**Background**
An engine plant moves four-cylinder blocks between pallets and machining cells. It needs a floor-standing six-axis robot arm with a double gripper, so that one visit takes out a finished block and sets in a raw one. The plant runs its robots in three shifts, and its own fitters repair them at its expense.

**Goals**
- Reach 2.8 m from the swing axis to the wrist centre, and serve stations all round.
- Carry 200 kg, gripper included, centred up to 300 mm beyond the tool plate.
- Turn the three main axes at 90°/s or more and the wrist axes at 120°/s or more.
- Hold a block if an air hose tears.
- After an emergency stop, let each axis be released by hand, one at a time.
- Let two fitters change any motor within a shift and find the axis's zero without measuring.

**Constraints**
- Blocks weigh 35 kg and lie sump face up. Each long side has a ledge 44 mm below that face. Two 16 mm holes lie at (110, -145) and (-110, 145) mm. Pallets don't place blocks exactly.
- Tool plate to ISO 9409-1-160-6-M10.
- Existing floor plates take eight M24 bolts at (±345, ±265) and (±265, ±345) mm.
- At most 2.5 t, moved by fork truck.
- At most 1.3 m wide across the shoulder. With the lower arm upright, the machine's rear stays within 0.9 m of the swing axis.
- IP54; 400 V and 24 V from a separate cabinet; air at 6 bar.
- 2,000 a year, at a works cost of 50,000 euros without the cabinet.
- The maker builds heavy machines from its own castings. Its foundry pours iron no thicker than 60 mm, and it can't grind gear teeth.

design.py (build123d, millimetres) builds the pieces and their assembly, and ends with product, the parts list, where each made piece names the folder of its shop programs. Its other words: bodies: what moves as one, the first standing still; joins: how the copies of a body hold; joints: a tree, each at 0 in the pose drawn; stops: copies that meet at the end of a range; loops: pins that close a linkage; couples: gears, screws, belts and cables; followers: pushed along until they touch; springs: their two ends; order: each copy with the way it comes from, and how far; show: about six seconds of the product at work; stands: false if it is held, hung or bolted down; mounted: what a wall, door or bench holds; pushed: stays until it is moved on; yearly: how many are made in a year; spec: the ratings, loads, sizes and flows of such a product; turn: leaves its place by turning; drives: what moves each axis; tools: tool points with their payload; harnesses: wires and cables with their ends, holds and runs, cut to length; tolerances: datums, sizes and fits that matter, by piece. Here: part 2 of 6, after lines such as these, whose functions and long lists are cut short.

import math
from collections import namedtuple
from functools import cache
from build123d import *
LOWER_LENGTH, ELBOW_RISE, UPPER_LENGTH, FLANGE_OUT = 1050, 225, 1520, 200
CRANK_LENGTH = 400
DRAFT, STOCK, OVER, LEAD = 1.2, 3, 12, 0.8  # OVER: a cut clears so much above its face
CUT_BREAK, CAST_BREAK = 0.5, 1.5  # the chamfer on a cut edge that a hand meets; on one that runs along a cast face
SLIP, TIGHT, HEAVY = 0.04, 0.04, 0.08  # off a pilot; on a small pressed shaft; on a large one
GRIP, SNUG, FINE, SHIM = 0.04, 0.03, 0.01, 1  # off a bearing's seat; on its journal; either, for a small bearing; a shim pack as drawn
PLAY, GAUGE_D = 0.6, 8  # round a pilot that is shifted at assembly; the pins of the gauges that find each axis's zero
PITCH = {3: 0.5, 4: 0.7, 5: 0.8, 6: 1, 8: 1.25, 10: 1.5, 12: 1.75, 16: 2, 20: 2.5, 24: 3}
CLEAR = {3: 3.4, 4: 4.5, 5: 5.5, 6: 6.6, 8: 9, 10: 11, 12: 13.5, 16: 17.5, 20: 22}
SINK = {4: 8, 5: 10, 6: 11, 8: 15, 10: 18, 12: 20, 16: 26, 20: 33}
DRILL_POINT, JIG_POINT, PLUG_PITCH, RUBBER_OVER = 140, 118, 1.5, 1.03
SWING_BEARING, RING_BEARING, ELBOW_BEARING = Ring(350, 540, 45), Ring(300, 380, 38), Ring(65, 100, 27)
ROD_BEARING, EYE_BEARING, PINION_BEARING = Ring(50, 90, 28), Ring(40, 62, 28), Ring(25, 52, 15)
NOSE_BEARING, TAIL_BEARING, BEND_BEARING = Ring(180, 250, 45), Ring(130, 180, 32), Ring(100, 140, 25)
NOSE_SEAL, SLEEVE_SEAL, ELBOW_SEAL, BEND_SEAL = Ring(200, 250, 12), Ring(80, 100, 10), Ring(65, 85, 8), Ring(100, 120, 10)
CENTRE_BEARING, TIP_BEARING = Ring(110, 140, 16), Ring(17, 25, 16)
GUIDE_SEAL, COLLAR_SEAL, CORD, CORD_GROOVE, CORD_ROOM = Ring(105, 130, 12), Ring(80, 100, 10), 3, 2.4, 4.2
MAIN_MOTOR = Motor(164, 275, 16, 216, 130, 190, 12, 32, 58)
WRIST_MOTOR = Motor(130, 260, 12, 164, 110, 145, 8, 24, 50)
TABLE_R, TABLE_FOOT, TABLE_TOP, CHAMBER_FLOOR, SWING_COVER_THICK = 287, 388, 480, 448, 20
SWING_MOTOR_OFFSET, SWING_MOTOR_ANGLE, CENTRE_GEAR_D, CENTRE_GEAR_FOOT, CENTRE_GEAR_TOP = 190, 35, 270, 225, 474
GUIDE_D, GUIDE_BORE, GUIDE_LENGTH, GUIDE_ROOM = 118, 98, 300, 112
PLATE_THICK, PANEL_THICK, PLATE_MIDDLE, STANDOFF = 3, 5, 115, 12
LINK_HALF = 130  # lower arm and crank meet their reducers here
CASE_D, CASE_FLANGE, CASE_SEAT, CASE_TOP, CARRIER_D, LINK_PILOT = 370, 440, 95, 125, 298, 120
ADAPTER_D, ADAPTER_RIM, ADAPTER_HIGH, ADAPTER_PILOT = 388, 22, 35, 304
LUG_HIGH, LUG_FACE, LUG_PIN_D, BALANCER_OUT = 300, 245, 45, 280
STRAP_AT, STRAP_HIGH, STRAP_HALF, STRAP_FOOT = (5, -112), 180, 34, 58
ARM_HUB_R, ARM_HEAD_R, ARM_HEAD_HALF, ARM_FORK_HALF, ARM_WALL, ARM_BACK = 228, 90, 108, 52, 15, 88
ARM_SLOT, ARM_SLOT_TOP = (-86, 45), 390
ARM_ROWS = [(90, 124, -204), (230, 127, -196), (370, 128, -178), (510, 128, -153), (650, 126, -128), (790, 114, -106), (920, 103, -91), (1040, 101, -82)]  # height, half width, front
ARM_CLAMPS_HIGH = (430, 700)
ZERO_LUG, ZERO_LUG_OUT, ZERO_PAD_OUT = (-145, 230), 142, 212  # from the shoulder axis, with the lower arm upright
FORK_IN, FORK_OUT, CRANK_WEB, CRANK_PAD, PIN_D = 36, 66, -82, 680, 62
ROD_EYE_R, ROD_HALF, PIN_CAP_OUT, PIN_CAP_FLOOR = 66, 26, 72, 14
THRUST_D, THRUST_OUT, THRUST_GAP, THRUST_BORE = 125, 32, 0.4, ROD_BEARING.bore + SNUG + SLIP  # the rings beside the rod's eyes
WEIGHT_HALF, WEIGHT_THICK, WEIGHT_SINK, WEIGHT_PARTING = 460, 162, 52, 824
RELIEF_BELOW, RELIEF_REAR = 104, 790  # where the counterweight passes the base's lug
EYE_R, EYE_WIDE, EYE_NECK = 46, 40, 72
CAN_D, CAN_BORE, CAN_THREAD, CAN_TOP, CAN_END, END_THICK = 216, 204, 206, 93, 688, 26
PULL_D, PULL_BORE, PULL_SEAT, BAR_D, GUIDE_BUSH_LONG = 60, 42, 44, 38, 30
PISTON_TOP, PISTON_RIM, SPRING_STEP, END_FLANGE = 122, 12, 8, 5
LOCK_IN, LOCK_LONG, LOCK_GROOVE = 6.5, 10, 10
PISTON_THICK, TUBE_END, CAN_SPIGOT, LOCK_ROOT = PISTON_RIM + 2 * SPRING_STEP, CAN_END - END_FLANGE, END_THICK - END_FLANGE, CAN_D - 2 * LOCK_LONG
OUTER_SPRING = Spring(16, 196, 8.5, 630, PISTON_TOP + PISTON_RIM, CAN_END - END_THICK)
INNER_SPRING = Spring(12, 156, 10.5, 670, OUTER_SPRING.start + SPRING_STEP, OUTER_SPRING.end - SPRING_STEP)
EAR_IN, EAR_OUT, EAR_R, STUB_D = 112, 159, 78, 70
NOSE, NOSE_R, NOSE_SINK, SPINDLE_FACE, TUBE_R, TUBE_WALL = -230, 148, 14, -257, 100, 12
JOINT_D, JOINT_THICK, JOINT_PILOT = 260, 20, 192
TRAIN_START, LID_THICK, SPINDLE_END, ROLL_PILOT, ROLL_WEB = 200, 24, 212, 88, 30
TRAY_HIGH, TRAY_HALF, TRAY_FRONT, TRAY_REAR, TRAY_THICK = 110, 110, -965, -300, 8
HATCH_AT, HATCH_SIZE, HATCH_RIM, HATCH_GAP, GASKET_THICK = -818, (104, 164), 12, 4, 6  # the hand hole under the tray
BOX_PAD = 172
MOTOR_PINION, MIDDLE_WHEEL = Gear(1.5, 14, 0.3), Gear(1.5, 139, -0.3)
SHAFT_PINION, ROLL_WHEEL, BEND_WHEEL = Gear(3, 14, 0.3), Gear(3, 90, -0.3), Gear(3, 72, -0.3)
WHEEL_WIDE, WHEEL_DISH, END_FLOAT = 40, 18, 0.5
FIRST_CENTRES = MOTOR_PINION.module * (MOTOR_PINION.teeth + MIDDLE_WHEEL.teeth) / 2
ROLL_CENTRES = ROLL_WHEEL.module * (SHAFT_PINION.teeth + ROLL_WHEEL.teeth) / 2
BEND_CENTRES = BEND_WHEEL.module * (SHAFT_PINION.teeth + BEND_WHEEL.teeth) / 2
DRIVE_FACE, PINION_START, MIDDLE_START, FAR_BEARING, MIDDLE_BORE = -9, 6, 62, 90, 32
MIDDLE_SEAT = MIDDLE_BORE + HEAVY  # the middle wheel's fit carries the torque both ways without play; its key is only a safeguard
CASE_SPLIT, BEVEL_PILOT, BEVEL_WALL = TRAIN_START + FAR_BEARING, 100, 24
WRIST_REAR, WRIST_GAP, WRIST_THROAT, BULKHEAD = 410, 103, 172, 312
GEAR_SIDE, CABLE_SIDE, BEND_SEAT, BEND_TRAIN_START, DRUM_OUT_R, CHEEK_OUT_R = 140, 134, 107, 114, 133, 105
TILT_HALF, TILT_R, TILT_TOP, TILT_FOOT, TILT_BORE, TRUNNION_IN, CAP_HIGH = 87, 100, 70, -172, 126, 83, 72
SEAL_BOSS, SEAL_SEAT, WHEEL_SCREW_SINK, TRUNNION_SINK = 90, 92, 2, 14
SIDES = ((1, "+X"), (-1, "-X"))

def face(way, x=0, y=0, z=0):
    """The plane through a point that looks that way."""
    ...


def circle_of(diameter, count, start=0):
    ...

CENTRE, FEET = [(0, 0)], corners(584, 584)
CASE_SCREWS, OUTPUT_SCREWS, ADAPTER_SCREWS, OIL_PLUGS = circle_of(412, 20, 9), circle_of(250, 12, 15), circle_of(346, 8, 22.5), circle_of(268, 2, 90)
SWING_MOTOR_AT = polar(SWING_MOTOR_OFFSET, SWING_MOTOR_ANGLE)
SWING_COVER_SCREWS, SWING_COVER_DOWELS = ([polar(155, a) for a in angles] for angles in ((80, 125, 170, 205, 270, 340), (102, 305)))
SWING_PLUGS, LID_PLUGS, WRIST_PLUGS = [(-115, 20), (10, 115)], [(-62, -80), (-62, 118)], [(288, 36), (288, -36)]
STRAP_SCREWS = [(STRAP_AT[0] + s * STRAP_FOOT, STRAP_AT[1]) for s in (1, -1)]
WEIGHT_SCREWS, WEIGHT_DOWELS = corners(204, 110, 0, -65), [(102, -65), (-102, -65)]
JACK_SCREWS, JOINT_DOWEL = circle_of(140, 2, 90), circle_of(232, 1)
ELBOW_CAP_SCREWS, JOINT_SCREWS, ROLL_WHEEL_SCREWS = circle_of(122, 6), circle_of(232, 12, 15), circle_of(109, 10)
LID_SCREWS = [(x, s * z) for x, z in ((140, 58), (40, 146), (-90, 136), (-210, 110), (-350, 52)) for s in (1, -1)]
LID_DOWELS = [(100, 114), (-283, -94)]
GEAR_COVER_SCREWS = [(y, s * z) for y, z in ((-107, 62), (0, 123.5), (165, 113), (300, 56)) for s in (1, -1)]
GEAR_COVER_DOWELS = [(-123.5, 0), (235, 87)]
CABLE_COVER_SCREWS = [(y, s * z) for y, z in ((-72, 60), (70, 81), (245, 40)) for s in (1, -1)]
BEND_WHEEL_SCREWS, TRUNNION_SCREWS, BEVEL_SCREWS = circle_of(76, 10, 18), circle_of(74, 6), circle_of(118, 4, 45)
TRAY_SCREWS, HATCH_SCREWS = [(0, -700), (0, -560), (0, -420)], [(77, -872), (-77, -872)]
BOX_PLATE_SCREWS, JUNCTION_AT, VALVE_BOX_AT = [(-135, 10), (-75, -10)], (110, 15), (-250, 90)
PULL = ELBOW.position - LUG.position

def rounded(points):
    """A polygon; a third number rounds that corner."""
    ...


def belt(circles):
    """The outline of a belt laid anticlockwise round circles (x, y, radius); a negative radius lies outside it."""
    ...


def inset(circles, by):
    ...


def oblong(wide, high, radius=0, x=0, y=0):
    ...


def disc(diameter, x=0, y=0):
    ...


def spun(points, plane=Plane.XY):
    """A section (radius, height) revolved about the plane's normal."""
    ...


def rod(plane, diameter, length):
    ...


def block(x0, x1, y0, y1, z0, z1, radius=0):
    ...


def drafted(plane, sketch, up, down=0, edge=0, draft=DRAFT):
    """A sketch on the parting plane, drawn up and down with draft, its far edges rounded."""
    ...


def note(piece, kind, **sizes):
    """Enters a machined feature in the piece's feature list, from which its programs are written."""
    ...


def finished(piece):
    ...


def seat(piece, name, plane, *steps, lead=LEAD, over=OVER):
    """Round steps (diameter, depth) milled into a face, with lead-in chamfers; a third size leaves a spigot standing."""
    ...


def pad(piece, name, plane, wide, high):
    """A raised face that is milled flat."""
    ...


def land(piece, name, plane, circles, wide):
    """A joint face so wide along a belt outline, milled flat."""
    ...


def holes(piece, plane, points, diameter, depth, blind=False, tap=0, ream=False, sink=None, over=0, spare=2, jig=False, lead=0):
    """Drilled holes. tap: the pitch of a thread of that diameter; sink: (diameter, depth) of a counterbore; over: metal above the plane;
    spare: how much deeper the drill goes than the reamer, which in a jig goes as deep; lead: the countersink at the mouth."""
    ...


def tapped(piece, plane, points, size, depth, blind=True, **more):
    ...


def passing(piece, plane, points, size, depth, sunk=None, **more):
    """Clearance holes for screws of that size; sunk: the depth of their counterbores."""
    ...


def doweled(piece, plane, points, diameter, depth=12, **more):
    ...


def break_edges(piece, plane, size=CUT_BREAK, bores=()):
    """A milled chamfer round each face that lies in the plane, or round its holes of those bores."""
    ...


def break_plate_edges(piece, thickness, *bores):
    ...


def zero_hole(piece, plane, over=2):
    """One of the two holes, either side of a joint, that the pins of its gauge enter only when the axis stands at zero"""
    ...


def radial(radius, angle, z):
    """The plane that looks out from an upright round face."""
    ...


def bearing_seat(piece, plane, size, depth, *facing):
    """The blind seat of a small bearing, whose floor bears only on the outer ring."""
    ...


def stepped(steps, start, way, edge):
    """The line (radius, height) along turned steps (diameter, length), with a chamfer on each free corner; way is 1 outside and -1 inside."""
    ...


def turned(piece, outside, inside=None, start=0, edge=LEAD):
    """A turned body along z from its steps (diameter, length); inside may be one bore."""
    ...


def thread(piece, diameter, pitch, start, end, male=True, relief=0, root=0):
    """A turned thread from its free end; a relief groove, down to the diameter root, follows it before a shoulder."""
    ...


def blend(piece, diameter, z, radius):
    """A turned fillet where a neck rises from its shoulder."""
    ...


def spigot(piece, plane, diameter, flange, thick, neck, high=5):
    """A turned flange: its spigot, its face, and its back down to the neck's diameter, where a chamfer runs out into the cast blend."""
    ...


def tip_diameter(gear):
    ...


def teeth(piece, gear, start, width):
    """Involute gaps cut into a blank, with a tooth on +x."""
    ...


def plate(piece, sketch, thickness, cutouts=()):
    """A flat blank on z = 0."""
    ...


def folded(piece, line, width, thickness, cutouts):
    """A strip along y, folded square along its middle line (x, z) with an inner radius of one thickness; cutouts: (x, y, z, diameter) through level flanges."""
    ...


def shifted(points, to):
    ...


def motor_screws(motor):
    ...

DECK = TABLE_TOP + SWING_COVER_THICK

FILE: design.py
def make_swing_cover():
    with BuildPart() as cover:  # laid on flange sealant
        top = face("+Z", z=SWING_COVER_THICK)
        a, b, _, d = [(*at, 15) for at in shifted(motor_screws(MAIN_MOTOR), SWING_MOTOR_AT)]
        plate(cover, belt([(0, 0, 168), (178, 17, -10), d, a, b]), SWING_COVER_THICK, [disc(GUIDE_D - 4), disc(MAIN_MOTOR.pilot - 4, *SWING_MOTOR_AT)])
        seat(cover, "guide tube seat", top, (GUIDE_D, SWING_COVER_THICK + 0.5))
        seat(cover, "motor pilot", face("+Z", *SWING_MOTOR_AT, SWING_COVER_THICK), (MAIN_MOTOR.pilot, SWING_COVER_THICK + 0.5))
        passing(cover, top, SWING_COVER_SCREWS, 8, SWING_COVER_THICK, sunk=9)
        tapped(cover, top, shifted(motor_screws(MAIN_MOTOR), SWING_MOTOR_AT), 12, SWING_COVER_THICK, blind=False)
        tapped(cover, top, STRAP_SCREWS, 6, 12)
        doweled(cover, face("-Z"), flipped(SWING_COVER_DOWELS), 8, 10, jig=True)
        holes(cover, top, SWING_PLUGS, 16, SWING_COVER_THICK, tap=PLUG_PITCH)
        break_plate_edges(cover, SWING_COVER_THICK)
    return finished(cover)


def make_guide_tube():
    with BuildPart() as tube:  # carries the centre gear's upper bearing, and keeps the harness out of its grease
        journal, seated = (CENTRE_BEARING.bore - 2 * FINE, CENTRE_BEARING.width + END_FLOAT), (GUIDE_D + HEAVY, DECK - CENTRE_GEAR_TOP - END_FLOAT)
        turned(tube, [(GUIDE_SEAL.bore, GUIDE_LENGTH - journal[1] - seated[1]), journal, seated, (GUIDE_D + 4, 4)], GUIDE_BORE, start=-GUIDE_LENGTH)
    return finished(tube)


def make_harness_bracket():
    with BuildPart() as strap:
        low, high, out = PLATE_THICK / 2, STRAP_HIGH - PLATE_THICK / 2, STRAP_FOOT + 12
        line = [(-out, low), (-STRAP_HALF, low), (-STRAP_HALF, high), (STRAP_HALF, high), (STRAP_HALF, low), (out, low)]
        folded(strap, line, 56, PLATE_THICK, [(-STRAP_FOOT, 0, low, 7), (STRAP_FOOT, 0, low, 7), (0, 0, high, 38)])
    return finished(strap)


@cache
def motor_adapter_skin():
    with BuildPart() as skin:
        r, top = ADAPTER_D / 2, ADAPTER_HIGH + STOCK
        add(spun([(61, -STOCK), (136, -STOCK), (138, -9), (154.5, -9), (155.5, -STOCK), (r + 1, -STOCK), (r, ADAPTER_RIM, 4), (160, ADAPTER_RIM, 3), (156, ADAPTER_RIM - 5, 3), (120, ADAPTER_RIM - 5, 3), (117, top - 5), (112, top), (62, top)]))
    return skin.part


def make_motor_adapter():
    with BuildPart() as adapter:
        add(motor_adapter_skin())
        seat(adapter, "reducer side", face("-Z", z=-6), (ADAPTER_PILOT + 12, 0), (ADAPTER_D + 6, 6, ADAPTER_PILOT - SLIP))
        seat(adapter, "motor side", face("+Z", z=ADAPTER_HIGH), (240, 0), (MAIN_MOTOR.pilot, ADAPTER_HIGH + 6.5))
        break_edges(adapter, face("-Z"), CAST_BREAK)
        passing(adapter, face("+Z", z=ADAPTER_RIM), ADAPTER_SCREWS, 10, ADAPTER_RIM, sunk=11)
        break_edges(adapter, face("+Z", z=ADAPTER_RIM), bores=[SINK[10]])
        tapped(adapter, face("+Z", z=ADAPTER_HIGH), motor_screws(MAIN_MOTOR), 12, 24)
        holes(adapter, face("+Z", z=ADAPTER_RIM - 5), OIL_PLUGS, 16, ADAPTER_RIM + 1, tap=PLUG_PITCH, sink=(24, 2))
    return finished(adapter)


# ================================================================ lower arm, crank, rod, counterweight
def arm_section(high, half, front, wall=0):
    """A box with a shallow crease down its front and back; the room inside has flat walls."""
    w, a, b, crease, r = half - wall, front + wall, ARM_BACK - wall, 0 if wall else half / 14, 10 if wall else 14
    points = [(w, b, r), (0, b + crease / 3), (-w, b, r), (-w, a, r), (0, a - crease), (w, a, r)]
    return Plane.XY.offset(high) * rounded([point for point in points if point[0] or crease])


ARM_CLAMP_FACES = [face("-Y", 0, ARM_BACK - ARM_WALL, high) for high in ARM_CLAMPS_HIGH]
LINKAGE_BUFFER_FACE = Plane((-63, ARM_BACK + 1.55, 650), x_dir=(0, 0, 1), z_dir=(-1, 42, 0))


@cache
def lower_arm_skin():
    with BuildPart() as skin:
        loft([arm_section(*row) for row in ARM_ROWS])
        add(drafted(Plane.YZ, disc(2 * ARM_HUB_R + 6), LINK_HALF - 1, LINK_HALF, edge=8))
        add(drafted(face("+X", LINK_HALF - 1), disc(320), STOCK + 1, draft=10))
        add(drafted(face("+X", ZERO_LUG_OUT - 22, *ZERO_LUG), disc(44), 22, edge=4, draft=8))
        add(drafted(Plane.YZ, disc(2 * ARM_HEAD_R + 6, 2, LOWER_LENGTH), ARM_HEAD_HALF + STOCK, ARM_HEAD_HALF + STOCK, edge=6))
    return skin.part


@cache
def lower_arm_room():
    with BuildPart() as room:
        loft([arm_section(*row, ARM_WALL) for row in ARM_ROWS])
        add(block(-200, 200, -300, 300, 215, LOWER_LENGTH - ARM_HEAD_R), mode=Mode.INTERSECT)
        slot = rounded([(-260, -260), (260, -260), (260, ARM_SLOT_TOP), (30, ARM_SLOT_TOP), (-160, 240), (-188, 85), (-260, 85)])
        extrude(Plane.YZ.offset(ARM_SLOT[0]) * slot, ARM_SLOT[1] - ARM_SLOT[0], dir=(1, 0, 0))
        add(spun([(0, 0), (192, 0), (186, 32, 10), (0, 32)], face("+X", ARM_SLOT[1] - 1)))
        add(rod(face("+X"), LINK_PILOT - 2 * STOCK, LINK_HALF + 10))
        add(rod(face("-X"), 364, LINK_HALF + 10))
        extrude(face("+Y", 0, -55, 985) * oblong(2 * ARM_FORK_HALF, 400, 30), 200)  # the harness leaves between the elbow bosses
        add(block(-ARM_FORK_HALF, ARM_FORK_HALF, -120, 0, LOWER_LENGTH - 40, 1170))
    return room.part


def make_lower_arm():
    with BuildPart() as arm:
        add(lower_arm_skin())
        add(lower_arm_room(), mode=Mode.SUBTRACT)
        seat(arm, "reducer face", face("+X", LINK_HALF), (322, 0), (LINK_PILOT, 8), over=20)
        seat(arm, "ring bearing seat", face("-X", -LINK_HALF), (RING_BEARING.outside - GRIP, RING_BEARING.width))
        for side, way in SIDES:
            seat(arm, "stub shaft seat", face(way, side * ARM_HEAD_HALF, 0, LOWER_LENGTH), (2 * ARM_HEAD_R + 8, 0), (STUB_D, ARM_HEAD_HALF - ARM_FORK_HALF + 1))
        tapped(arm, face("+X", LINK_HALF), OUTPUT_SCREWS, 16, 32)
        tapped(arm, LINKAGE_BUFFER_FACE, CENTRE, 10, ARM_WALL + 2, blind=False)
        zero_hole(arm, face("+X", ZERO_LUG_OUT, *ZERO_LUG))
        zero_hole(arm, face("-X", -ARM_HEAD_HALF, 0, LOWER_LENGTH + EAR_R))
        for plane in ARM_CLAMP_FACES:
            tapped(arm, plane.reverse().offset(ARM_WALL + 1), CENTRE, 8, ARM_WALL + 2, blind=False, sink=(16, 0), over=3)
    return finished(arm)


CRANK_PARTING = Plane.YZ.offset((CRANK_WEB - FORK_IN) / 2)


@cache
def crank_skin():
    with BuildPart() as skin:
        half, x = (-FORK_IN - CRANK_WEB) / 2, CRANK_PARTING.origin.X
        web = [(0, 0, 185), (CRANK_LENGTH, 0, 76), (640, 50, 25), (640, 133, 25), (300, 180, -140)]
        add(drafted(CRANK_PARTING, belt(web), half, half, edge=6, draft=2))
        add(drafted(CRANK_PARTING, disc(326), 0, LINK_HALF + x + STOCK - 34))
        add(drafted(CRANK_PARTING, disc(RING_BEARING.bore + 9), 0, LINK_HALF + x + STOCK))
        add(drafted(CRANK_PARTING, belt([(CRANK_LENGTH, 0, 68), (645, 54, 20), (645, 130, 20)]), FORK_OUT + STOCK - x, edge=5))
        add(drafted(CRANK_PARTING, oblong(41, 186, 8, CRANK_PAD - 15, 67), 128 - x, 128 + x, edge=3))
        add(spun([(0, -14), (54, -14, 4), (57, STOCK), (0, STOCK)], face("-X", -LINK_HALF)), mode=Mode.SUBTRACT)
    return skin.part


@cache
def crank_room():
    with BuildPart() as room:
        slot = rounded([(315, -100), (640, -100), (640, 50), (720, 50), (720, 190), (315, 190)])
        extrude(Plane.YZ * slot, FORK_IN, both=True)
        add(spun([(0, 0), (108, 0, 12), (124, 44), (0, 44)], face("+X", -76)))
    return room.part


def make_crank():
    with BuildPart() as crank:
        add(crank_skin())
        add(crank_room(), mode=Mode.SUBTRACT)
        seat(crank, "hub", face("-X", -LINK_HALF), (316, 0), (334, RING_BEARING.width, RING_BEARING.bore + GRIP), (LINK_PILOT, 8))
        for side, way in SIDES:
            seat(crank, "rod pin seat", face(way, side * FORK_OUT, CRANK_LENGTH), (84, 0), (PIN_D, FORK_OUT - FORK_IN + 1), over=20)
        pad(crank, "counterweight pad", face("+Y", 0, CRANK_PAD, 67), 262, 192)
        tapped(crank, face("-X", -LINK_HALF), OUTPUT_SCREWS, 16, 32)
        tapped(crank, face("+Y", 0, CRANK_PAD), WEIGHT_SCREWS, 20, 36, blind=False)
        doweled(crank, face("+Y", 0, CRANK_PAD), WEIGHT_DOWELS, 16, 22, jig=True)
    return finished(crank)


@cache
def counterweight_skin():
    with BuildPart() as skin:
        right = [(WEIGHT_HALF, -150, 50), (WEIGHT_HALF, 122, 60), (300, 170, 500), (48, 184, 30), (48, 46, 20)]
        outline = rounded(right + [(-x, z, r) for x, z, r in right[::-1]])
        front = CRANK_PAD + 4
        add(drafted(face("-Y", 0, WEIGHT_PARTING), outline, WEIGHT_PARTING - front, front + WEIGHT_THICK - WEIGHT_PARTING, edge=14, draft=2))
        # the wings slope to pass the balancers with the upper arm fully down
        slope = Solid.extrude(Plane.YZ.offset(-500) * rounded([(front - 20, 35), (WEIGHT_PARTING, 155), (900, 152), (900, 250), (front - 20, 250)]), (1000, 0, 0))
        for side, _ in SIDES:
            wing = rounded([(side * 152, front - 30), (side * 158, WEIGHT_PARTING), (side * 155, 910), (side * 490, 910), (side * 490, front - 30)])
            add(slope & Solid.extrude(wing, (0, 0, 260)), mode=Mode.SUBTRACT)
        # the relief clears the base's lug at any swing, even with the crank's buffer squeezed to half its height
        relief = rounded([(100, RELIEF_BELOW, 60), (-100, RELIEF_BELOW, 60), (-330, 180), (330, 180)])
        add(drafted(face("+Y", 0, front - 1), relief, RELIEF_REAR - front + 1, edge=6, draft=2), mode=Mode.SUBTRACT)
        add(drafted(face("-Y", 0, front + 1), rounded([(132, -24, 8), (132, 150, 8), (76, 150, 8), (76, 18, 8), (-76, 18, 8), (-76, 150, 8), (-132, 150, 8), (-132, -24, 8)]), 5 + STOCK, draft=10))
    return skin.part


def make_counterweight():
    with BuildPart() as weight:
        add(counterweight_skin())
        pad(weight, "crank pad", face("-Y", 0, CRANK_PAD, 63), 270, 180)
        break_edges(weight, face("-Y", 0, CRANK_PAD))
        back = face("+Y", 0, CRANK_PAD + 4 + WEIGHT_THICK)
        passing(weight, back, WEIGHT_SCREWS, 20, WEIGHT_THICK + 4, sunk=WEIGHT_SINK)
        break_edges(weight, back, bores=[SINK[20]])
        tapped(weight, face("-Y", 0, CRANK_PAD + 4), [(340, 40), (-340, 40)], 16, 30)  # for lifting eyes
        doweled(weight, face("-Y", 0, CRANK_PAD), flipped(WEIGHT_DOWELS), 16, 20, jig=True)
    return finished(weight)


@cache
def parallel_rod_skin():
    with BuildPart() as skin:
        waist = [(0, 0, ROD_EYE_R - 4), (229, 130, -200), (229, LOWER_LENGTH - 130, -200), (0, LOWER_LENGTH, ROD_EYE_R - 4), (-229, LOWER_LENGTH - 130, -200), (-229, 130, -200)]
        add(drafted(Plane.YZ, belt(waist), 21, 21, edge=10, draft=4))
        for high in (0, LOWER_LENGTH):
            top = ROD_HALF + STOCK
            add(spun([(ROD_EYE_R, 0), (ROD_EYE_R - 1, top, 5), (0, top), (0, -top), (ROD_EYE_R - 1, -top, 5)], face("+X", z=high)))
            add(spun([(39, 0), (40, 40), (0, 40), (0, -40), (40, -40)], face("+X", z=high)), mode=Mode.SUBTRACT)
    return skin.part


def make_parallel_rod():
    with BuildPart() as link:
        add(parallel_rod_skin())
        for high in (0, LOWER_LENGTH):
            seat(link, "bearing seat", face("+X", ROD_HALF, 0, high), (2 * ROD_EYE_R + 4, 0), (ROD_BEARING.outside - GRIP, ROD_HALF + ROD_BEARING.width / 2))
            seat(link, "thrust face", face("-X", -ROD_HALF, 0, high), (2 * ROD_EYE_R + 4, 0))
    return finished(link)


def make_rod_pin():
    with BuildPart() as pin:
        half = ROD_BEARING.width / 2
        turned(pin, [(ROD_BEARING.bore + SNUG, 56 + half), (PIN_D - 0.5, FORK_IN - half), (PIN_D + HEAVY, FORK_OUT - FORK_IN), (76, 4)], start=-56)
        tapped(pin, face("-Z", z=-56), CENTRE, 12, 24)
    return finished(pin)


def make_thrust_ring():
    with BuildPart() as ring:  # its greased flange keeps the rod from twisting on its spherical bearings and from creeping off them
        half, flange = ROD_BEARING.width / 2, ROD_HALF + THRUST_GAP
        turned(ring, [(PIN_D, flange - half), (THRUST_D, THRUST_OUT - flange)], THRUST_BORE, start=half)
    return finished(ring)


def make_pin_cap():
    with BuildPart() as cap:  # clamps the thrust ring and the bearing's inner ring; its collar keeps the pin in the fork
        bores = [(THRUST_BORE, PIN_CAP_OUT - PIN_CAP_FLOOR - THRUST_OUT), (CLEAR[12], PIN_CAP_FLOOR)]
        turned(cap, [(PIN_D - SLIP, FORK_OUT - THRUST_OUT + 1), (76, PIN_CAP_OUT - FORK_OUT - 1)], bores, start=THRUST_OUT)
    return finished(cap)


JOURNAL = [(48, 9), (EYE_BEARING.bore - SLIP, EYE_BEARING.width - 0.5)]
JOURNAL_START = BALANCER_OUT - EYE_BEARING.width / 2 - JOURNAL[0][1]
JOURNAL_END = BALANCER_OUT + EYE_BEARING.width / 2 - 0.5
ELBOW_SEAT = EAR_IN + COLLAR_SEAL.width + 3


def make_stub_shaft():
    with BuildPart() as shaft:
        turned(shaft, [(STUB_D + HEAVY, 54), (COLLAR_SEAL.bore, ELBOW_SEAT - ARM_HEAD_HALF), (ELBOW_BEARING.bore + SNUG, 46), (60, JOURNAL_START - ELBOW_SEAT - 46), *JOURNAL], start=ARM_HEAD_HALF - 54)
        tapped(shaft, face("+Z", z=JOURNAL_END), CENTRE, 12, 28)
    return finished(shaft)


def make_balancer_pin():
    with BuildPart() as pin:
        turned(pin, [(LUG_PIN_D + HEAVY, 54), (58, JOURNAL_START - LUG_FACE), *JOURNAL], start=LUG_FACE - 54)
        tapped(pin, face("+Z", z=JOURNAL_END), CENTRE, 12, 28)
    return finished(pin)


def make_end_washer():
    with BuildPart() as washer:
        turned(washer, [(49, 8)], CLEAR[12])
    return finished(washer)


def make_elbow_cap():
    with BuildPart() as cap:  # preloads the elbow bearing
        reach = EAR_OUT - ELBOW_SEAT - ELBOW_BEARING.width - SHIM
        turned(cap, [(ELBOW_BEARING.outside - GRIP - SLIP, reach), (142, 8)], ELBOW_SEAL.outside, start=-reach)
        passing(cap, face("+Z", z=8), ELBOW_CAP_SCREWS, 8, 8)
    return finished(cap)


# ================================================================ balancers, z running down from the upper eye
PULL_END = PULL.length - EYE_NECK - 8
EYE_NIPPLE_FACE, JACK_FACE = face("+Y", 0, EYE_R, EYE_WIDE / 2), face("-Z", z=EYE_NECK + 9)
SPRING_SPIGOTS = [(spring.outer - 2 * spring.wire - 2, SPRING_STEP) for spring in (OUTER_SPRING, INNER_SPRING)]


def lock_face(z):
    """A set screw in the tube bears on the floor of a ring groove in cap or end, however far that has turned, and bars its thread's way out"""
    return face("+Y", 0, CAN_D / 2, z)


def make_balancer_eye():
    with BuildPart() as eye:
        outline = [(0, 0, EYE_R), (55, -32, -14), (EYE_NECK - 3, -15, 3), (EYE_NECK - 3, 15, 3), (55, 32, -14)]
        plate(eye, belt(outline), EYE_WIDE)
        seat(eye, "bearing seat", face("+Z", z=EYE_WIDE), (EYE_BEARING.outside - GRIP, (EYE_WIDE + EYE_BEARING.width) / 2), (56, EYE_WIDE + 0.5))
        tapped(eye, face("+X", EYE_NECK, 0, EYE_WIDE / 2), CENTRE, 20, 27)
        tapped(eye, EYE_NIPPLE_FACE, CENTRE, 6, EYE_R - EYE_BEARING.outside / 2 + 1, blind=False)  # onto the bearing's grease groove
    return finished(eye)


def make_balancer_tube():
    with BuildPart() as tube:
        length = TUBE_END - CAN_TOP
        turned(tube, [(CAN_D, length)], CAN_BORE, edge=0.5)
        for start, end in ((0, 28), (length, length - 28)):
            add(rod(face("+Z", z=min(start, end)), CAN_THREAD, 28), mode=Mode.SUBTRACT)
            thread(tube, CAN_THREAD, 2, start, end, male=False)
        for z in (LOCK_IN, length - LOCK_IN):
            tapped(tube, lock_face(z), CENTRE, 6, 6, blind=False)
    return finished(tube)


def make_balancer_cap():
    with BuildPart() as cap:
        inner = CAN_TOP + CAN_SPIGOT
        line = [(30, EYE_NECK), (34, EYE_NECK + 6), (CAN_D / 2 - 10, EYE_NECK + 10), (CAN_D / 2, CAN_TOP - 5), (CAN_D / 2, CAN_TOP), (CAN_THREAD / 2, CAN_TOP), (CAN_THREAD / 2, inner - 1), (CAN_THREAD / 2 - 1, inner)]
        bore = stepped([(20.5, 22), (BAR_D + 0.1, 20)], EYE_NECK, -1, LEAD)
        revolve(Plane.XZ * rounded(line + bore[::-1]), Axis.Z)
        note(cap, "turned", outer=line, inner=bore)
        thread(cap, CAN_THREAD, 2, inner, CAN_TOP + LOCK_GROOVE, relief=LOCK_GROOVE, root=LOCK_ROOT)
        tapped(cap, JACK_FACE, JACK_SCREWS, 12, 33, blind=False, over=2)  # their screws hold the piston while the balancer is fitted or taken off
    return finished(cap)


def make_guide_bar():
    with BuildPart() as bar:  # its stud draws the cap against the upper eye
        turned(bar, [(20, 44), (BAR_D, 506), (32 + 1.5 * TIGHT, 36)], start=EYE_NECK - 22)
        thread(bar, 20, PITCH[20], EYE_NECK - 22, EYE_NECK + 4, relief=5)
    return finished(bar)


def make_guide_ring():
    with BuildPart() as ring:
        turned(ring, [(PULL_BORE - 0.3, 36)], 32)
    return finished(ring)


def make_guide_bush():
    with BuildPart() as bush:  # carries the piston's end of the pull rod on the guide bar
        turned(bush, [(PULL_SEAT + 1.5 * TIGHT, GUIDE_BUSH_LONG)], BAR_D + 0.15, edge=0.5)
    return finished(bush)


def make_pull_rod():
    with BuildPart() as tube:  # piston, plug and eye are tightened against their shoulders on thread lock
        length = PULL_END - PISTON_TOP
        turned(tube, [(56, PISTON_THICK), (PULL_D, length - PISTON_THICK)], [(PULL_SEAT, GUIDE_BUSH_LONG), (PULL_BORE, length - GUIDE_BUSH_LONG)], start=PISTON_TOP)
        thread(tube, 56, 2, PISTON_TOP, PISTON_TOP + PISTON_THICK - 4, relief=4)
        add(rod(face("-Z", z=PULL_END), PULL_SEAT, 28), mode=Mode.SUBTRACT)
        thread(tube, PULL_SEAT, 2, PULL_END, PULL_END - 28, male=False)
    return finished(tube)


def make_rod_plug():
    with BuildPart() as plug:
        turned(plug, [(PULL_SEAT, 24), (PULL_D - 2, 8), (20, 22)], start=-24)
        thread(plug, PULL_SEAT, 2, -24, -4, relief=4)
        thread(plug, 20, PITCH[20], 30, 12, relief=4)
    return finished(plug)


def make_spring_piston():
    with BuildPart() as piston:  # its two steps centre the springs
        turned(piston, [(CAN_BORE - 4, PISTON_RIM), *SPRING_SPIGOTS], 54)
        add(rod(Plane.XY, 56, PISTON_THICK), mode=Mode.SUBTRACT)
        thread(piston, 56, 2, PISTON_THICK, 0, male=False)
    return finished(piston)


def make_balancer_end():
    with BuildPart() as end:  # its flange is tightened against the tube
        turned(end, [*SPRING_SPIGOTS[::-1], (CAN_THREAD, CAN_SPIGOT), (CAN_D, END_FLANGE)], 68, start=-2 * SPRING_STEP)
        thread(end, CAN_THREAD, 2, 0, CAN_SPIGOT - LOCK_GROOVE, relief=LOCK_GROOVE, root=LOCK_ROOT)
        holes(end, face("+Z", z=END_THICK), circle_of(104, 2), 8, END_THICK + 2 * SPRING_STEP)  # vents, which also take the pin spanner
    return finished(end)


def make_rod_bush():
    with BuildPart() as bush:
        turned(bush, [(76, 4), (68 + HEAVY, END_THICK + 2 * SPRING_STEP)], PULL_D + 0.2, start=-4 - 2 * SPRING_STEP)
    return finished(bush)


def coil(spring):
    with BuildPart() as envelope:  # the two springs are wound in opposite hands, ground, shot peened and preset; each is drawn as its tube
        turned(envelope, [(spring.outer, spring.end - spring.start)], spring.outer - 2 * spring.wire, edge=0)
    return finished(envelope)


def make_outer_spring():
    return coil(OUTER_SPRING)


def make_inner_spring():
    return coil(INNER_SPRING)


# ================================================================ upper arm
ROLL_MOTOR_OUT = ROLL_CENTRES + FIRST_CENTRES
ROLL_CASE = [(0, 0, 162), (-ROLL_MOTOR_OUT, 0, 105)]
LID_FACE = face("+Y", 0, CASE_SPLIT)
ELBOW_CLAMP_FACE, MOTOR_CLAMP_FACE = face("-Z", -105, 240, -148), face("+Z", -170, 240, 134)
LID_CLAMP_FACE = face("+Y", -62, CASE_SPLIT + LID_THICK, -92)
ELBOW_NIPPLE_FACES = [face("-Z", side * (ELBOW_SEAT - 1.5), 0, -ELBOW_RISE - EAR_R) for side, _ in SIDES]


@cache
def arm_housing_skin():
    with BuildPart() as skin:
        front = TRAIN_START + DRIVE_FACE - STOCK
        extrude(face("+Y", 0, front - 10) * belt(ROLL_CASE), 130)
        add(drafted(Plane.XY, oblong(900, CASE_SPLIT - front + STOCK + 7, 0, 0, (CASE_SPLIT + STOCK + front) / 2), 200, 200), mode=Mode.INTERSECT)
        add(spun([(0, NOSE - 12), (NOSE_R, NOSE - 12), (NOSE_R, NOSE + 80, 30), (120, -70, 80), (118, 150, 40), (140, front + 10), (0, front + 10)], face("+Y")))
        add(drafted(Plane.XY, oblong(1000, 1000, 0, 0, NOSE - 2 * STOCK + 500), 200, 200), mode=Mode.INTERSECT)
        for side, way in SIDES:
            ear = Solid.extrude(Plane.YZ.offset(side * 72) * belt([(0, -ELBOW_RISE, EAR_R), (130, 0, 20), (-130, 0, 20)]), (side * 100, 0, 0))
            add(ear & Solid.extrude(face("-Y", 0, 200) * rounded([(0, 60), (side * 100, 60), (side * (EAR_OUT + 9), 0), (side * (EAR_OUT + 2), -320), (0, -320)]), (0, -400, 0)))
        lug = rounded([(70, 0), (70, -120, 20), (CRANK_LENGTH + 62, -ELBOW_RISE - 98, 60), (CRANK_LENGTH + 62, -ELBOW_RISE + 60, 58), (CASE_SPLIT - 4, -ELBOW_RISE + 58), (CASE_SPLIT - 4, 0)])
        extrude(Plane.YZ * lug, FORK_OUT + STOCK, both=True)
        for y, z in BOX_PLATE_SCREWS:
            add(rod(face("+X", 100, y, z), 44, BOX_PAD + STOCK - 100))
        for plane in (ELBOW_CLAMP_FACE, MOTOR_CLAMP_FACE):
            add(drafted(plane.offset(-18), disc(36), 18, edge=2, draft=8))
    return skin.part

@cache
def arm_housing_room():
    with BuildPart() as room:
        nose, tail, floor = NOSE_BEARING.outside / 2 - STOCK, TAIL_BEARING.outside / 2 - STOCK, TRAIN_START + 16
        add(spun([(0, NOSE - 60), (nose, NOSE - 60), (nose, NOSE + 56), (116, NOSE + 56), (116, NOSE + 90), (101, -70), (101, 140, 10), (83, 160), (83, 183), (tail, 183), (tail, floor + 1), (0, floor + 1)], face("+Y")))
        extrude(face("+Y", 0, floor) * belt(inset(ROLL_CASE, 20)), 130)
        add(rod(face("-Y", -ROLL_MOTOR_OUT, floor + 1), 50, 40))
        add(block(-EAR_IN, EAR_IN, -165, 165, -330, -60).cut(spun([(0, -170), (NOSE_R + 1, -170), (NOSE_R + 1, NOSE + 80), (123, -70), (121, 170), (0, 170)], face("+Y")), block(-FORK_OUT - STOCK, FORK_OUT + STOCK, 66, 170, -340, 0)))
        add(block(-FORK_IN, FORK_IN, 60, CRANK_LENGTH + 80, -330, -160).fuse(block(-FORK_IN, FORK_IN, 60, 172, -170, -124)))
    return room.part


def make_arm_housing():
    with BuildPart() as housing:
        add(arm_housing_skin())
        add(arm_housing_room(), mode=Mode.SUBTRACT)
        land(housing, "lid face", LID_FACE, ROLL_CASE, 20)
        seat(housing, "tail bearing seat", face("+Y", 0, TRAIN_START + 16), (TAIL_BEARING.outside - GRIP, TRAIN_START + 16 - SPINDLE_END + TAIL_BEARING.width + SHIM))
        bearing_seat(housing, face("+Y", -ROLL_CENTRES, TRAIN_START + 16), PINION_BEARING, 16)
        seat(housing, "nose bearing seat", face("-Y", 0, NOSE), (2 * NOSE_R + 4, 0), (NOSE_BEARING.outside - GRIP, NOSE_SINK + NOSE_BEARING.width))
        break_edges(housing, face("-Y", 0, NOSE))
        motor_face = face("-Y", -ROLL_MOTOR_OUT, TRAIN_START + DRIVE_FACE)
        seat(housing, "motor seat", motor_face, (170, 0), (WRIST_MOTOR.pilot + PLAY, 5))  # the motor centres on its pinion's bearing in the lid before it is tightened
        for side, way in SIDES:
            ear = face(way, side * EAR_OUT, 0, -ELBOW_RISE)
            seat(housing, "elbow bearing seat", ear, (2 * EAR_R + 14, 0), (ELBOW_BEARING.outside - GRIP, EAR_OUT - EAR_IN + 1))
            seat(housing, "rod pin seat", face(way, side * FORK_OUT, CRANK_LENGTH, -ELBOW_RISE), (84, 0), (PIN_D, FORK_OUT - FORK_IN + 1))
            tapped(housing, ear, ELBOW_CAP_SCREWS, 8, 16)
        for y, z in BOX_PLATE_SCREWS:
            seat(housing, "box pad", face("+X", BOX_PAD, y, z), (48, 0))
        tapped(housing, face("+X", BOX_PAD), BOX_PLATE_SCREWS, 10, 20)
        tapped(housing, motor_face, motor_screws(WRIST_MOTOR), 8, 16)
        tapped(housing, LID_FACE, LID_SCREWS, 8, 18)
        doweled(housing, LID_FACE, LID_DOWELS, 8, jig=True)
        for plane in (ELBOW_CLAMP_FACE, MOTOR_CLAMP_FACE):
            tapped(housing, plane, CENTRE, 8, 14)
        for plane in ELBOW_NIPPLE_FACES:
            tapped(housing, plane, CENTRE, 6, 8)
            holes(housing, plane, CENTRE, 3, EAR_R - ELBOW_BEARING.outside / 2 + 1)
        holes(housing, face("-X", -EAR_OUT, 0, EAR_R - ELBOW_RISE), CENTRE, GAUGE_D, EAR_OUT - EAR_IN, ream=True)
        zero_hole(housing, face("+Z", 0, NOSE + 12, NOSE_R))
    return finished(housing)


@cache
def gear_lid_skin():
    with BuildPart() as skin:
        add(drafted(Plane.XY.offset(-STOCK), belt(ROLL_CASE), LID_THICK + STOCK, edge=4, draft=2))
        hollow = belt(inset(ROLL_CASE, 24)).cut(belt([(0, 0, 66), (-ROLL_MOTOR_OUT, 0, 24)]), oblong(36, 400, 0, LID_CLAMP_FACE.origin.X))
        for field in hollow.faces():
            add(drafted(Plane.XY.offset(-STOCK), field.fillet_2d(8, [v for v in field.vertices() if abs(v.X - LID_CLAMP_FACE.origin.X) < 18.1]), LID_THICK - 6, edge=4, draft=3), mode=Mode.SUBTRACT)
        add(drafted(Plane.XY.offset(-STOCK), disc(86), LID_THICK + 10, draft=2), mode=Mode.SUBTRACT)
    return skin.part


def flipped(points):
    return [(x, -y) for x, y in points]


def make_gear_lid():
    with BuildPart() as lid:  # laid on flange sealant
        add(gear_lid_skin())
        pad(lid, "joint face", face("-Z", -107), 546, 328)
        break_edges(lid, face("-Z"))
        bearing_seat(lid, face("-Z", -ROLL_CENTRES), PINION_BEARING, PINION_BEARING.width + END_FLOAT)
        bearing_seat(lid, face("-Z", -ROLL_MOTOR_OUT), TIP_BEARING, TIP_BEARING.width)
        seat(lid, "seal seat", face("-Z"), (SLEEVE_SEAL.outside, SLEEVE_SEAL.width))
        doweled(lid, face("-Z"), flipped(LID_DOWELS), 8, 10)
        passing(lid, face("+Z", z=LID_THICK), LID_SCREWS, 8, LID_THICK, sunk=4)
        tapped(lid, face("+Z", z=LID_THICK), [(LID_CLAMP_FACE.origin.X, -LID_CLAMP_FACE.origin.Z)], 8, 14)
        holes(lid, face("+Z", z=LID_THICK), LID_PLUGS, 16, LID_THICK, tap=PLUG_PITCH)  # fill and drain; with the arm level, 9 litres reach the upper one and leave air for the oil to swell into
    return finished(lid)


SPINDLE_STEPS = [(JOINT_D, 22), (NOSE_SEAL.bore, 19), (NOSE_BEARING.bore + GRIP, 50), (172, 74), (150, 220), (TAIL_BEARING.bore - 2, 48), (TAIL_BEARING.bore + GRIP, 36)]


@cache
def spindle_skin():
    with BuildPart() as skin:
        line, z = [(0, -2 * STOCK)], 0
        for k, (d, length) in enumerate(SPINDLE_STEPS[:-2] + [(TAIL_BEARING.bore, 84)]):
            line += [(d / 2 + STOCK, z + STOCK + 1 if k else -2), (d / 2 + STOCK, z + length + STOCK - 0.5)]
            z += length
        add(spun([*line, (0, z + 2 * STOCK)]))
    return skin.part


@cache
def spindle_room():
    with BuildPart() as room:
        length = SPINDLE_END - SPINDLE_FACE
        add(spun([(0, -60), (72, -60), (72, 90, 60), (60, 170, 60), (58, 330, 60), (41, 390, 60), (41, length + 60), (0, length + 60)]))
    return room.part


def make_roll_spindle():
    with BuildPart() as spindle:
        length = SPINDLE_END - SPINDLE_FACE
        turned(spindle, SPINDLE_STEPS, [(JOINT_PILOT, 6), (80, length - 18), (ROLL_PILOT, 12 - CORD_GROOVE), (ROLL_PILOT + 2.5 * CORD, CORD_GROOVE)])
        add(spindle_room(), mode=Mode.SUBTRACT)
        tapped(spindle, face("-Z"), JOINT_SCREWS, 12, 22, blind=False)
        tapped(spindle, face("+Z", z=length), ROLL_WHEEL_SCREWS, 10, 23)
        doweled(spindle, face("-Z"), JOINT_DOWEL, 10, jig=True)
        zero_hole(spindle, radial(JOINT_D / 2, 270, 11), over=0)
    return finished(spindle)


TUBE_FRONT = WRIST_REAR - UPPER_LENGTH
TUBE_CLAMP_FACE = face("+Z", 0, -640, TUBE_WALL - TUBE_R + 4)


def hatch(grown=0):
    return oblong(HATCH_SIZE[0] + 2 * grown, HATCH_SIZE[1] + 2 * grown, 30 + grown, 0, HATCH_AT)


@cache
def arm_tube_skin():
    with BuildPart() as skin:
        r, a, b = JOINT_D / 2, TUBE_FRONT + JOINT_THICK + 2, SPINDLE_FACE - JOINT_THICK - 2
        add(spun([(0, TUBE_FRONT - 10), (r, TUBE_FRONT - 7), (r, a - 3.5), (r - 3.5, a), (TUBE_R, a + 1, 5), (TUBE_R, b - 1, 5), (r - 3.5, b), (r, b + 3.5), (r, SPINDLE_FACE + 7), (0, SPINDLE_FACE + 10)], face("+Y")))
        for at in TRAY_SCREWS:
            add(drafted(face("+Z", *at, TUBE_R - 8), disc(50), TRAY_HIGH - TUBE_R + 8, draft=10))
        add(drafted(Plane.XY.offset(60), hatch(HATCH_RIM + 2), TRAY_HIGH - HATCH_GAP - 60, draft=2))
        for at in HATCH_SCREWS:
            add(drafted(face("+Z", *at, 25), disc(30), TRAY_HIGH - 25, draft=2))
    return skin.part


@cache
def arm_tube_room():
    with BuildPart() as room:
        add(rod(face("+Y", 0, TUBE_FRONT - 70), 2 * (TUBE_R - TUBE_WALL), SPINDLE_FACE - TUBE_FRONT + 140))
        add(rod(TUBE_CLAMP_FACE.reverse(), 30, 10), mode=Mode.SUBTRACT)
        extrude(hatch(), TRAY_HIGH + 10)  # a hand reaches the wrist's plugs through it; air and signals rise to the manifold
    return room.part


def make_arm_tube():
    with BuildPart() as tube:
        add(arm_tube_skin())
        add(arm_tube_room(), mode=Mode.SUBTRACT)
        for end in (face("-Y", 0, TUBE_FRONT), face("+Y", 0, SPINDLE_FACE)):
            spigot(tube, end, JOINT_PILOT - SLIP, JOINT_D, JOINT_THICK, 212)
            passing(tube, end, JOINT_SCREWS, 12, JOINT_THICK)
            holes(tube, end, JOINT_DOWEL, 10, JOINT_THICK, ream=True)
        tapped(tube, face("+Z", z=TRAY_HIGH), TRAY_SCREWS, 10, 24, blind=False)
        tapped(tube, face("+Z", z=TRAY_HIGH), HATCH_SCREWS, 10, 20)
        tapped(tube, TUBE_CLAMP_FACE.reverse().offset(TUBE_WALL + 4), CENTRE, 8, TUBE_WALL + 4, blind=False)
    return finished(tube)


def make_roll_wheel():
    with BuildPart() as wheel:  # an O-ring round its spigot keeps the oil out of the spindle's bore
        turned(wheel, [(ROLL_PILOT - SLIP, 10), (146, 8), (tip_diameter(ROLL_WHEEL), WHEEL_WIDE)], [(SLEEVE_SEAL.bore - 2, 10 + ROLL_WEB), (226, WHEEL_DISH)], start=-10)
        teeth(wheel, ROLL_WHEEL, 8, WHEEL_WIDE)
        passing(wheel, face("+Z", z=ROLL_WEB), ROLL_WHEEL_SCREWS, 10, ROLL_WEB)
    return finished(wheel)


def make_cable_sleeve():
    with BuildPart() as sleeve:  # leads the harness through the gear oil
        turned(sleeve, [(SLEEVE_SEAL.bore - 2 + HEAVY, ROLL_WEB), (SLEEVE_SEAL.bore, CASE_SPLIT + LID_THICK + 2 - SPINDLE_END - ROLL_WEB)], 70, start=-ROLL_WEB)
    return finished(sleeve)


def make_pinion_shaft():
    with BuildPart() as shaft:
        journal = (PINION_BEARING.bore + FINE, PINION_BEARING.width)
        turned(shaft, [journal, (MIDDLE_BORE, 3), (tip_diameter(SHAFT_PINION), WHEEL_WIDE + 4), (MIDDLE_SEAT, FAR_BEARING - MIDDLE_START), journal], edge=0.5)
        teeth(shaft, SHAFT_PINION, 18, WHEEL_WIDE + 4)
        keyway = face("+X", MIDDLE_BORE / 2, 0, MIDDLE_START + 14)
        extrude(keyway.offset(1) * belt([(0, -6, 5), (0, 6, 5)]), -6, mode=Mode.SUBTRACT)
        note(shaft, "keyway", plane=keyway, wide=10, long=22, depth=5)
    return finished(shaft)


def make_middle_wheel():
    with BuildPart() as wheel:
        turned(wheel, [(56, 6), (tip_diameter(MIDDLE_WHEEL), 18)], MIDDLE_BORE, edge=0.5)
        teeth(wheel, MIDDLE_WHEEL, 6, 18)
        add(block(0, MIDDLE_BORE / 2 + 3.3, -5, 5, 0, 24), mode=Mode.SUBTRACT)
        note(wheel, "broach", wide=10, to=MIDDLE_BORE / 2 + 3.3, length=24)
    return finished(wheel)


def make_motor_pinion():
    with BuildPart() as pinion:  # drawn on by a bolt through its bore, so that the motor's bearings take no load
        hub, start = 41, FAR_BEARING - PINION_START - 24
        journal = (TIP_BEARING.bore - FINE, TIP_BEARING.width + 2)  # the needles of the bearing in the cover run on it
        turned(pinion, [(36, hub), (18, start - hub), (tip_diameter(MOTOR_PINION), 22), journal], [(WRIST_MOTOR.shaft - SNUG, 36), (8, start + journal[1] - 14)], edge=0.5)
        blend(pinion, 18, hub, 3)
        teeth(pinion, MOTOR_PINION, start, 22)
    return finished(pinion)


# ================================================================ wrist
BEVEL_BEHIND = BEND_CENTRES + FIRST_CENTRES
BEND_CASE = [(0, 0, DRUM_OUT_R), (BEND_CENTRES, 0, 127), (BEVEL_BEHIND, 0, 89), (BEND_CENTRES, 0, 127)]
CABLE_CASE, WRIST_WAYS = [(0, 0, CHEEK_OUT_R), (215, 0, 62)], [(75, 12), (75, -12)]
GEAR_FACE, CABLE_FACE = face("-X", -GEAR_SIDE), face("+X", CABLE_SIDE)
BEVEL_FACE = face("-X", -BEND_TRAIN_START - DRIVE_FACE, BEVEL_BEHIND)
WRIST_ROWS = [(40, 125, 88, 14), (125, 126, 103, 24), (210, 126, 113, 44), (300, 124, 119, 80), (390, 122, 122, 116)]  # behind, half width, half height, corner


def creased(half_wide, half_high, corner):
    """A rounded box whose sides lean in from the parting line."""
    w = half_wide - half_high * math.tan(math.radians(1.5))
    return rounded([(half_wide, 0), (w, half_high, corner), (-w, half_high, corner), (-half_wide, 0), (-w, -half_high, corner), (w, -half_high, corner)])


@cache
def wrist_housing_skin():
    with BuildPart() as skin:
        loft([face("+Y", 0, y) * creased(*sizes) for y, *sizes in WRIST_ROWS])
        add(spun([(0, 372), (110, 372), (JOINT_D / 2, 380, 4), (JOINT_D / 2, WRIST_REAR + 10), (0, WRIST_REAR + 10)], face("+Y")))
        extrude(face("-X", -80) * belt(BEND_CASE), 70)
        extrude(face("+X", 80) * belt(CABLE_CASE), 70)
        reach = 2 * STOCK
        add(drafted(Plane.XY, oblong(GEAR_SIDE + CABLE_SIDE + 2 * reach, 700, 0, (CABLE_SIDE - GEAR_SIDE) / 2, WRIST_REAR + reach - 350), 150, 150), mode=Mode.INTERSECT)
    return skin.part


@cache
def wrist_housing_room():
    with BuildPart() as room:
        throat = [(-190, 150), (WRIST_THROAT + 40, 150), (WRIST_THROAT, 86, 30)]
        extrude(Plane.YZ * rounded(throat + [(y, -z, *r) for y, z, *r in throat[::-1]]), WRIST_GAP, both=True)
        add([spun([(0, SEAL_BOSS), (66, SEAL_BOSS), (81, WRIST_GAP + 1), (0, WRIST_GAP + 1)], face(way)) for _, way in SIDES], mode=Mode.SUBTRACT)
        extrude(face("+Y", 0, WRIST_THROAT + 14) * oblong(169, 176, 55, 3.5), BULKHEAD - WRIST_THROAT - 30)
        add(spun([(0, 280), (52, 280), (52, BULKHEAD + STOCK), (89, BULKHEAD + STOCK), (89, WRIST_REAR + 50), (0, WRIST_REAR + 50)], face("+Y")))
        extrude(face("-X", -BEND_TRAIN_START - 16) * belt(inset(BEND_CASE, 19)), 40)
        add(rod(face("-X", -60, BEVEL_BEHIND), 94, 80))
        add(rod(face("-X", 160), BEND_SEAL.bore, 300))
    return room.part


def make_wrist_housing():
    with BuildPart() as wrist:
        add(wrist_housing_skin())
        add(wrist_housing_room(), mode=Mode.SUBTRACT)
        floor, cage, rear = BEND_TRAIN_START + 16, SEAL_SEAT + BEND_SEAL.width, face("+Y", 0, WRIST_REAR)
        seat(wrist, "tube joint", rear, (JOINT_D + 4, 0), (JOINT_PILOT, 6))
        seat(wrist, "motor seat", face("+Y", 0, BULKHEAD), (172, 0), (WRIST_MOTOR.pilot + PLAY, 17))
        pad(wrist, "gear cover face", face("-X", -GEAR_SIDE, 100), 472, 270)
        seat(wrist, "bend bearing seat", face("-X", -floor), (BEND_BEARING.outside - GRIP, floor - BEND_SEAT), (131, floor - cage))
        bearing_seat(wrist, face("-X", -floor, BEND_CENTRES), PINION_BEARING, 16)
        seat(wrist, "bevel gearbox seat", face("-X", -floor, BEVEL_BEHIND), (137, 16 - DRIVE_FACE), lead=0)
        seat(wrist, "bevel gearbox pilot", BEVEL_FACE, (BEVEL_PILOT, BEVEL_WALL + 4), lead=1.5)
        pad(wrist, "cable cover face", face("+X", CABLE_SIDE, 86), 388, 214)
        seat(wrist, "bend bearing seat", CABLE_FACE, (BEND_BEARING.outside - GRIP, CABLE_SIDE - BEND_SEAT), (131, CABLE_SIDE - cage))
        for side, way in SIDES:
            seat(wrist, "seal seat", face(way, side * cage), (BEND_SEAL.outside, BEND_SEAL.width), (BEND_SEAL.bore + 6, cage - SEAL_BOSS + 1), over=2)
        seat(wrist, "cable way", face("+X", CABLE_SIDE, 218), (50, 48))
        holes(wrist, face("+Y", 0, BULKHEAD), WRIST_WAYS, 11, 17)
        doweled(wrist, rear, JOINT_DOWEL, 10)
        tapped(wrist, rear, JOINT_SCREWS, 12, 23)
        tapped(wrist, face("+Y", 0, BULKHEAD), motor_screws(WRIST_MOTOR), 8, 17, blind=False)
        tapped(wrist, BEVEL_FACE, BEVEL_SCREWS, 8, 15.5)
        tapped(wrist, GEAR_FACE, GEAR_COVER_SCREWS, 6, 14)
        doweled(wrist, GEAR_FACE, GEAR_COVER_DOWELS, 8)
        tapped(wrist, CABLE_FACE, CABLE_COVER_SCREWS, 6, 14)
        zero_hole(wrist, face("-Z", CABLE_SIDE - 16, 0, -CHEEK_OUT_R))
        for plane in (rear, GEAR_FACE, CABLE_FACE):
            break_edges(wrist, plane)
    return finished(wrist)


GEAR_COVER_HIGH, GEAR_COVER_CROWN, PLUG_BOSS, CABLE_COVER_HIGH = 44, 88, 51, 23
COVER_BEARINGS = BEND_TRAIN_START + FAR_BEARING - GEAR_SIDE
WRIST_CLAMP_AT = (190, 0)


@cache
def wrist_gear_cover_skin():
    with BuildPart() as skin:
        below = Plane.XY.offset(-STOCK)
        crown = [(BEND_CENTRES, 0, 121), (BEVEL_BEHIND, 0, 40)]
        add(drafted(below, belt(BEND_CASE), GEAR_COVER_HIGH + STOCK, edge=9, draft=2))
        add(drafted(below, belt(crown), COVER_BEARINGS + 10, edge=8, draft=2))
        add(drafted(below, belt([(BEND_CENTRES, 0, 40), (BEVEL_BEHIND, 0, 25)]), GEAR_COVER_CROWN + STOCK, edge=4, draft=3))
        add([drafted(below, belt([(BEVEL_BEHIND, 0, 16), (*at, 16)]), PLUG_BOSS + STOCK + 1.5, edge=2, draft=2) for at in WRIST_PLUGS])
        add(drafted(below, belt(inset(BEND_CASE, 18)), GEAR_COVER_HIGH - STOCK, edge=4, draft=2), mode=Mode.SUBTRACT)
        add(drafted(below, belt(inset(crown, 10.5)), COVER_BEARINGS + 2, edge=3, draft=2), mode=Mode.SUBTRACT)
    return skin.part


def make_wrist_gear_cover():
    with BuildPart() as cover:  # laid on flange sealant, as are the cable cover and the motor cap
        add(wrist_gear_cover_skin())
        pad(cover, "joint face", face("-Z", 100), 472, 270)
        break_edges(cover, face("-Z"))
        bearing_seat(cover, face("-Z", BEND_CENTRES, 0, COVER_BEARINGS), PINION_BEARING, PINION_BEARING.width + END_FLOAT, (PINION_BEARING.outside + 10, 0))
        bearing_seat(cover, face("-Z", BEVEL_BEHIND, 0, COVER_BEARINGS), TIP_BEARING, TIP_BEARING.width, (TIP_BEARING.outside + 10, 0))
        doweled(cover, face("-Z"), flipped(GEAR_COVER_DOWELS), 8, 10)
        passing(cover, face("+Z", z=GEAR_COVER_HIGH), GEAR_COVER_SCREWS, 6, GEAR_COVER_HIGH, sunk=14, over=28)
        tapped(cover, face("+Z", z=GEAR_COVER_CROWN), [WRIST_CLAMP_AT], 8, 14)
        holes(cover, face("+Z", z=PLUG_BOSS), WRIST_PLUGS, 16, 14, tap=PLUG_PITCH, sink=(24, 0), over=2)  # the upper one fills and vents; the lower one shows the level, and drains with the arm raised
    return finished(cover)


@cache
def wrist_cable_cover_skin():
    with BuildPart() as skin:
        below = Plane.XY.offset(-STOCK)
        add(drafted(below, belt(CABLE_CASE), CABLE_COVER_HIGH + STOCK, edge=12, draft=3))
        add(spun([(0, 10), (93, 10), (88, CABLE_COVER_HIGH + 4, 5), (0, CABLE_COVER_HIGH + 4)]))
        add(drafted(below, belt(inset(CABLE_CASE, 19)), CABLE_COVER_HIGH - 2, edge=5, draft=3), mode=Mode.SUBTRACT)
    return skin.part


def make_wrist_cable_cover():
    with BuildPart() as cover:
        add(wrist_cable_cover_skin())
        pad(cover, "joint face", face("-Z", 86), 388, 214)
        break_edges(cover, face("-Z"))
        passing(cover, face("+Z", z=CABLE_COVER_HIGH), CABLE_COVER_SCREWS, 6, CABLE_COVER_HIGH, sunk=13, over=5)
    return finished(cover)


BEND_JOURNAL = BEND_SEAT + BEND_BEARING.width - TRUNNION_IN
BEND_WEB, TRUNNION_LONG = BEND_JOURNAL + 2 + WHEEL_WIDE - WHEEL_DISH, BEND_JOURNAL + SHIM + 5
